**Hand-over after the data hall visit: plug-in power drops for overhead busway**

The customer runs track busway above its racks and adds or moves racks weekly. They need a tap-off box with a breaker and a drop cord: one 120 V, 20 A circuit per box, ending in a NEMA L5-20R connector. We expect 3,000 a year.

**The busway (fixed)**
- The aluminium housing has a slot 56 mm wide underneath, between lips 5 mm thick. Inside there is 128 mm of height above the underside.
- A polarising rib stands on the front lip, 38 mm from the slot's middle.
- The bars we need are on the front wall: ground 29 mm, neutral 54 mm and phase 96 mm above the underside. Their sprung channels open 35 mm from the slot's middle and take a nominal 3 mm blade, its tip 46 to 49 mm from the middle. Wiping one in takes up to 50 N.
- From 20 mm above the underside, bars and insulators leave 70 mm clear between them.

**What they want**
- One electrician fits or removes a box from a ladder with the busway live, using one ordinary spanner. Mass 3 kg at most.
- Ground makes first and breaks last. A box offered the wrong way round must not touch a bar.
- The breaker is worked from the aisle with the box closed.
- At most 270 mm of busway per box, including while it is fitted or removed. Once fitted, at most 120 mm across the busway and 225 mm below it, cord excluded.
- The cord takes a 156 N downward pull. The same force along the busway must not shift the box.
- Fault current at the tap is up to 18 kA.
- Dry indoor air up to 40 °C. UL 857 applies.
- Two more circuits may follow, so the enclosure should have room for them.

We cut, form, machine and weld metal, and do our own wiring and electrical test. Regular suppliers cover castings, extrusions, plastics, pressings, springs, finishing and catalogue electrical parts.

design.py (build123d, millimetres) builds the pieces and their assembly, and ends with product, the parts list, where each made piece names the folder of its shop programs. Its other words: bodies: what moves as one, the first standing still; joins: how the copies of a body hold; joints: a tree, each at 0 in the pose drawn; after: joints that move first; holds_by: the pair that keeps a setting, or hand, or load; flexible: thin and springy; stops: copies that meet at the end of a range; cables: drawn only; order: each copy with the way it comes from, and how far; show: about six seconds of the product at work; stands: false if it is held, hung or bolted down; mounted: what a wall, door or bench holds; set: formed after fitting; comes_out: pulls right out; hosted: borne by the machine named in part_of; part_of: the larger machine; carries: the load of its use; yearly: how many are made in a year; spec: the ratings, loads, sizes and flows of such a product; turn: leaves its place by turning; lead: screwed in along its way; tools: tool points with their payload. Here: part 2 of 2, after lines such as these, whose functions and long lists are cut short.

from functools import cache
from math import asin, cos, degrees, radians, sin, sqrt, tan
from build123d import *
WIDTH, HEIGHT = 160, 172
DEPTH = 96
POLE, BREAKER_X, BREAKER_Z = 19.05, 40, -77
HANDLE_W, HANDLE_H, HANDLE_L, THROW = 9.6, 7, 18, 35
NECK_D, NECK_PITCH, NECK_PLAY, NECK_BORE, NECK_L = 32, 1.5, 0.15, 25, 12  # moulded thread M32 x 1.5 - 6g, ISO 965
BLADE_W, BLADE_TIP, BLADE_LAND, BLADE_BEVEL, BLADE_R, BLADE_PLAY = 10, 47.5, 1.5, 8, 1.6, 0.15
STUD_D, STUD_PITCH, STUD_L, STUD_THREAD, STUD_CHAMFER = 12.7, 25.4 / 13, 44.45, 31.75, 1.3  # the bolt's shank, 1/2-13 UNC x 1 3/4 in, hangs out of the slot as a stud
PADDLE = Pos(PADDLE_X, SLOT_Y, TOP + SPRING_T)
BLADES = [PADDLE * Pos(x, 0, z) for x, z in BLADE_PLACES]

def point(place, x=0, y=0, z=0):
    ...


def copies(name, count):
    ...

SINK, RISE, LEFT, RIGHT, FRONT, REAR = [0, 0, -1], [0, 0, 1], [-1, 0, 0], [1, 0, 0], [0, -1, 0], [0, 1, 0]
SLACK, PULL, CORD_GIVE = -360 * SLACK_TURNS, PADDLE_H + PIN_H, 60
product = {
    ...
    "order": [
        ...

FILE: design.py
        {"put": ["Neck nut-1"], "path": [[0, 0, -25], [0, -DEPTH, 0]], "lead": NECK_PITCH, "at": point(PADDLE)},
        {"put": ["Screw washer-5"], "from": REAR, "travel": 15},
        {"put": ["Bond screw-1"], "from": REAR, "travel": 15},
        {"put": ["Cord grip-1", "Cord grip bush-1"], "from": SINK, "travel": 15},
        {"put": ["Cord grip locknut-1"], "path": [[0, 0, 25], [0, -DEPTH, 0]]},
        {"put": ["Toothed washer-1"], "from": FRONT, "travel": DEPTH},
        {"put": ["Ground lug-1"], "from": FRONT, "travel": DEPTH},

        {"put": ["Toothed washer-2"], "from": FRONT, "travel": DEPTH},
        {"put": ["Ground nut-1"], "from": FRONT, "travel": DEPTH},
        {"group": "breaker", "steps": [
            {"put": ["Breaker bracket-1"]},
            {"put": ["Breaker case-1", "Breaker handle-1", *copies("Breaker terminal", 2)], "from": FRONT, "travel": 20},
            {"put": ["Breaker foot-1"], "from": SINK, "travel": 25},
            {"put": ["Breaker foot-2"], "from": RISE, "travel": 25},
            {"put": ["Screw washer-3", "Screw washer-4"], "from": FRONT, "travel": 70},
            {"put": copies("Foot screw", 2), "from": FRONT, "travel": 70}]},
        {"put": ["@breaker"], "path": [[-25, 0, -HEIGHT / 2 - BREAKER_Z], [0, -DEPTH, 0]]},
        {"put": copies("Bracket rivet", 4), "from": REAR, "travel": 15},
        {"put": ["Wire nut-1"], "from": FRONT, "travel": DEPTH},  # twisted onto the two neutrals, which alone hold it
        {"put": ["Connector-1"], "from": RIGHT, "travel": 40},  # opened, wired and clamped on the cord's end
        {"put": ["Cover-1"], "from": FRONT, "travel": 25},
        {"put": copies("Screw washer", 2), "from": FRONT, "travel": 15},
        {"put": copies("Cover screw", 2), "from": FRONT, "travel": 15},
        {"group": "hanger", "steps": [
            {"put": ["Hanger head-1"]},
            {"put": ["Hanger guide-1"], "from": SINK, "travel": 10},
            {"put": ["Hanger bolt-1"], "from": RISE, "travel": STUD_L + 5}]},
        {"put": ["@hanger"], "from": RISE, "travel": STUD_L},
        {"put": ["Flat washer-1"], "from": SINK, "travel": STUD_L},
        {"put": ["Lock washer-1"], "from": SINK, "travel": STUD_L},
        {"put": ["Hanger nut-1"], "from": SINK, "travel": STUD_L},
    ],
    "show": [
        {"move": {"nut": SLACK}, "seconds": 1},
        {"move": {"hanger.turn": -90}, "seconds": 0.9},
        {"move": {"hanger.slide": -CORD_GIVE, "cord": -CORD_GIVE}, "seconds": 0.7},
        {"move": {"hanger.slide": 0, "cord": 0}, "seconds": 0.7},
        {"move": {"hanger.turn": 0}, "seconds": 0.9},
        {"move": {"nut": 0}, "seconds": 1},
        {"move": {"breaker": THROW}, "seconds": 0.5},
        {"move": {"breaker": 0}, "seconds": 0.5},
    ],
    "stands": False,
    "part_of": "overhead track busway",
    "mounted": ["Hanger head-1", "Paddle rear-1"],  # the head and the ear lie on the busway's lips
    "carries": [{"on": ["Cord grip-1"], "newtons": 156}],
    "spec": {
        "volts": 120, "watts": 2400, "grams": 2560,  # the watts are passed on; it loses about 6 itself
        "amps": {"Blade-1": 20, "Blade-2": 20},
        "loads": [{"on": "Blade-1", "newtons": 50, "way": RIGHT, "at": point(BLADES[0], y=5 - BLADE_TIP)}],  # wiping into the busbar
        "live": {"Blade-1": 120, "Breaker terminal-1": 120, "Breaker terminal-2": 120},
        "mates": [["Connector-1", "NEMA L5-20R"]],
        "swap": {"pull": SINK, "grip": "Box-1", "release": "nut", "tools": True, "undo": ["Hanger nut-1"]},  # the nut is only slackened, and a quarter turn comes before the pull
    },
}
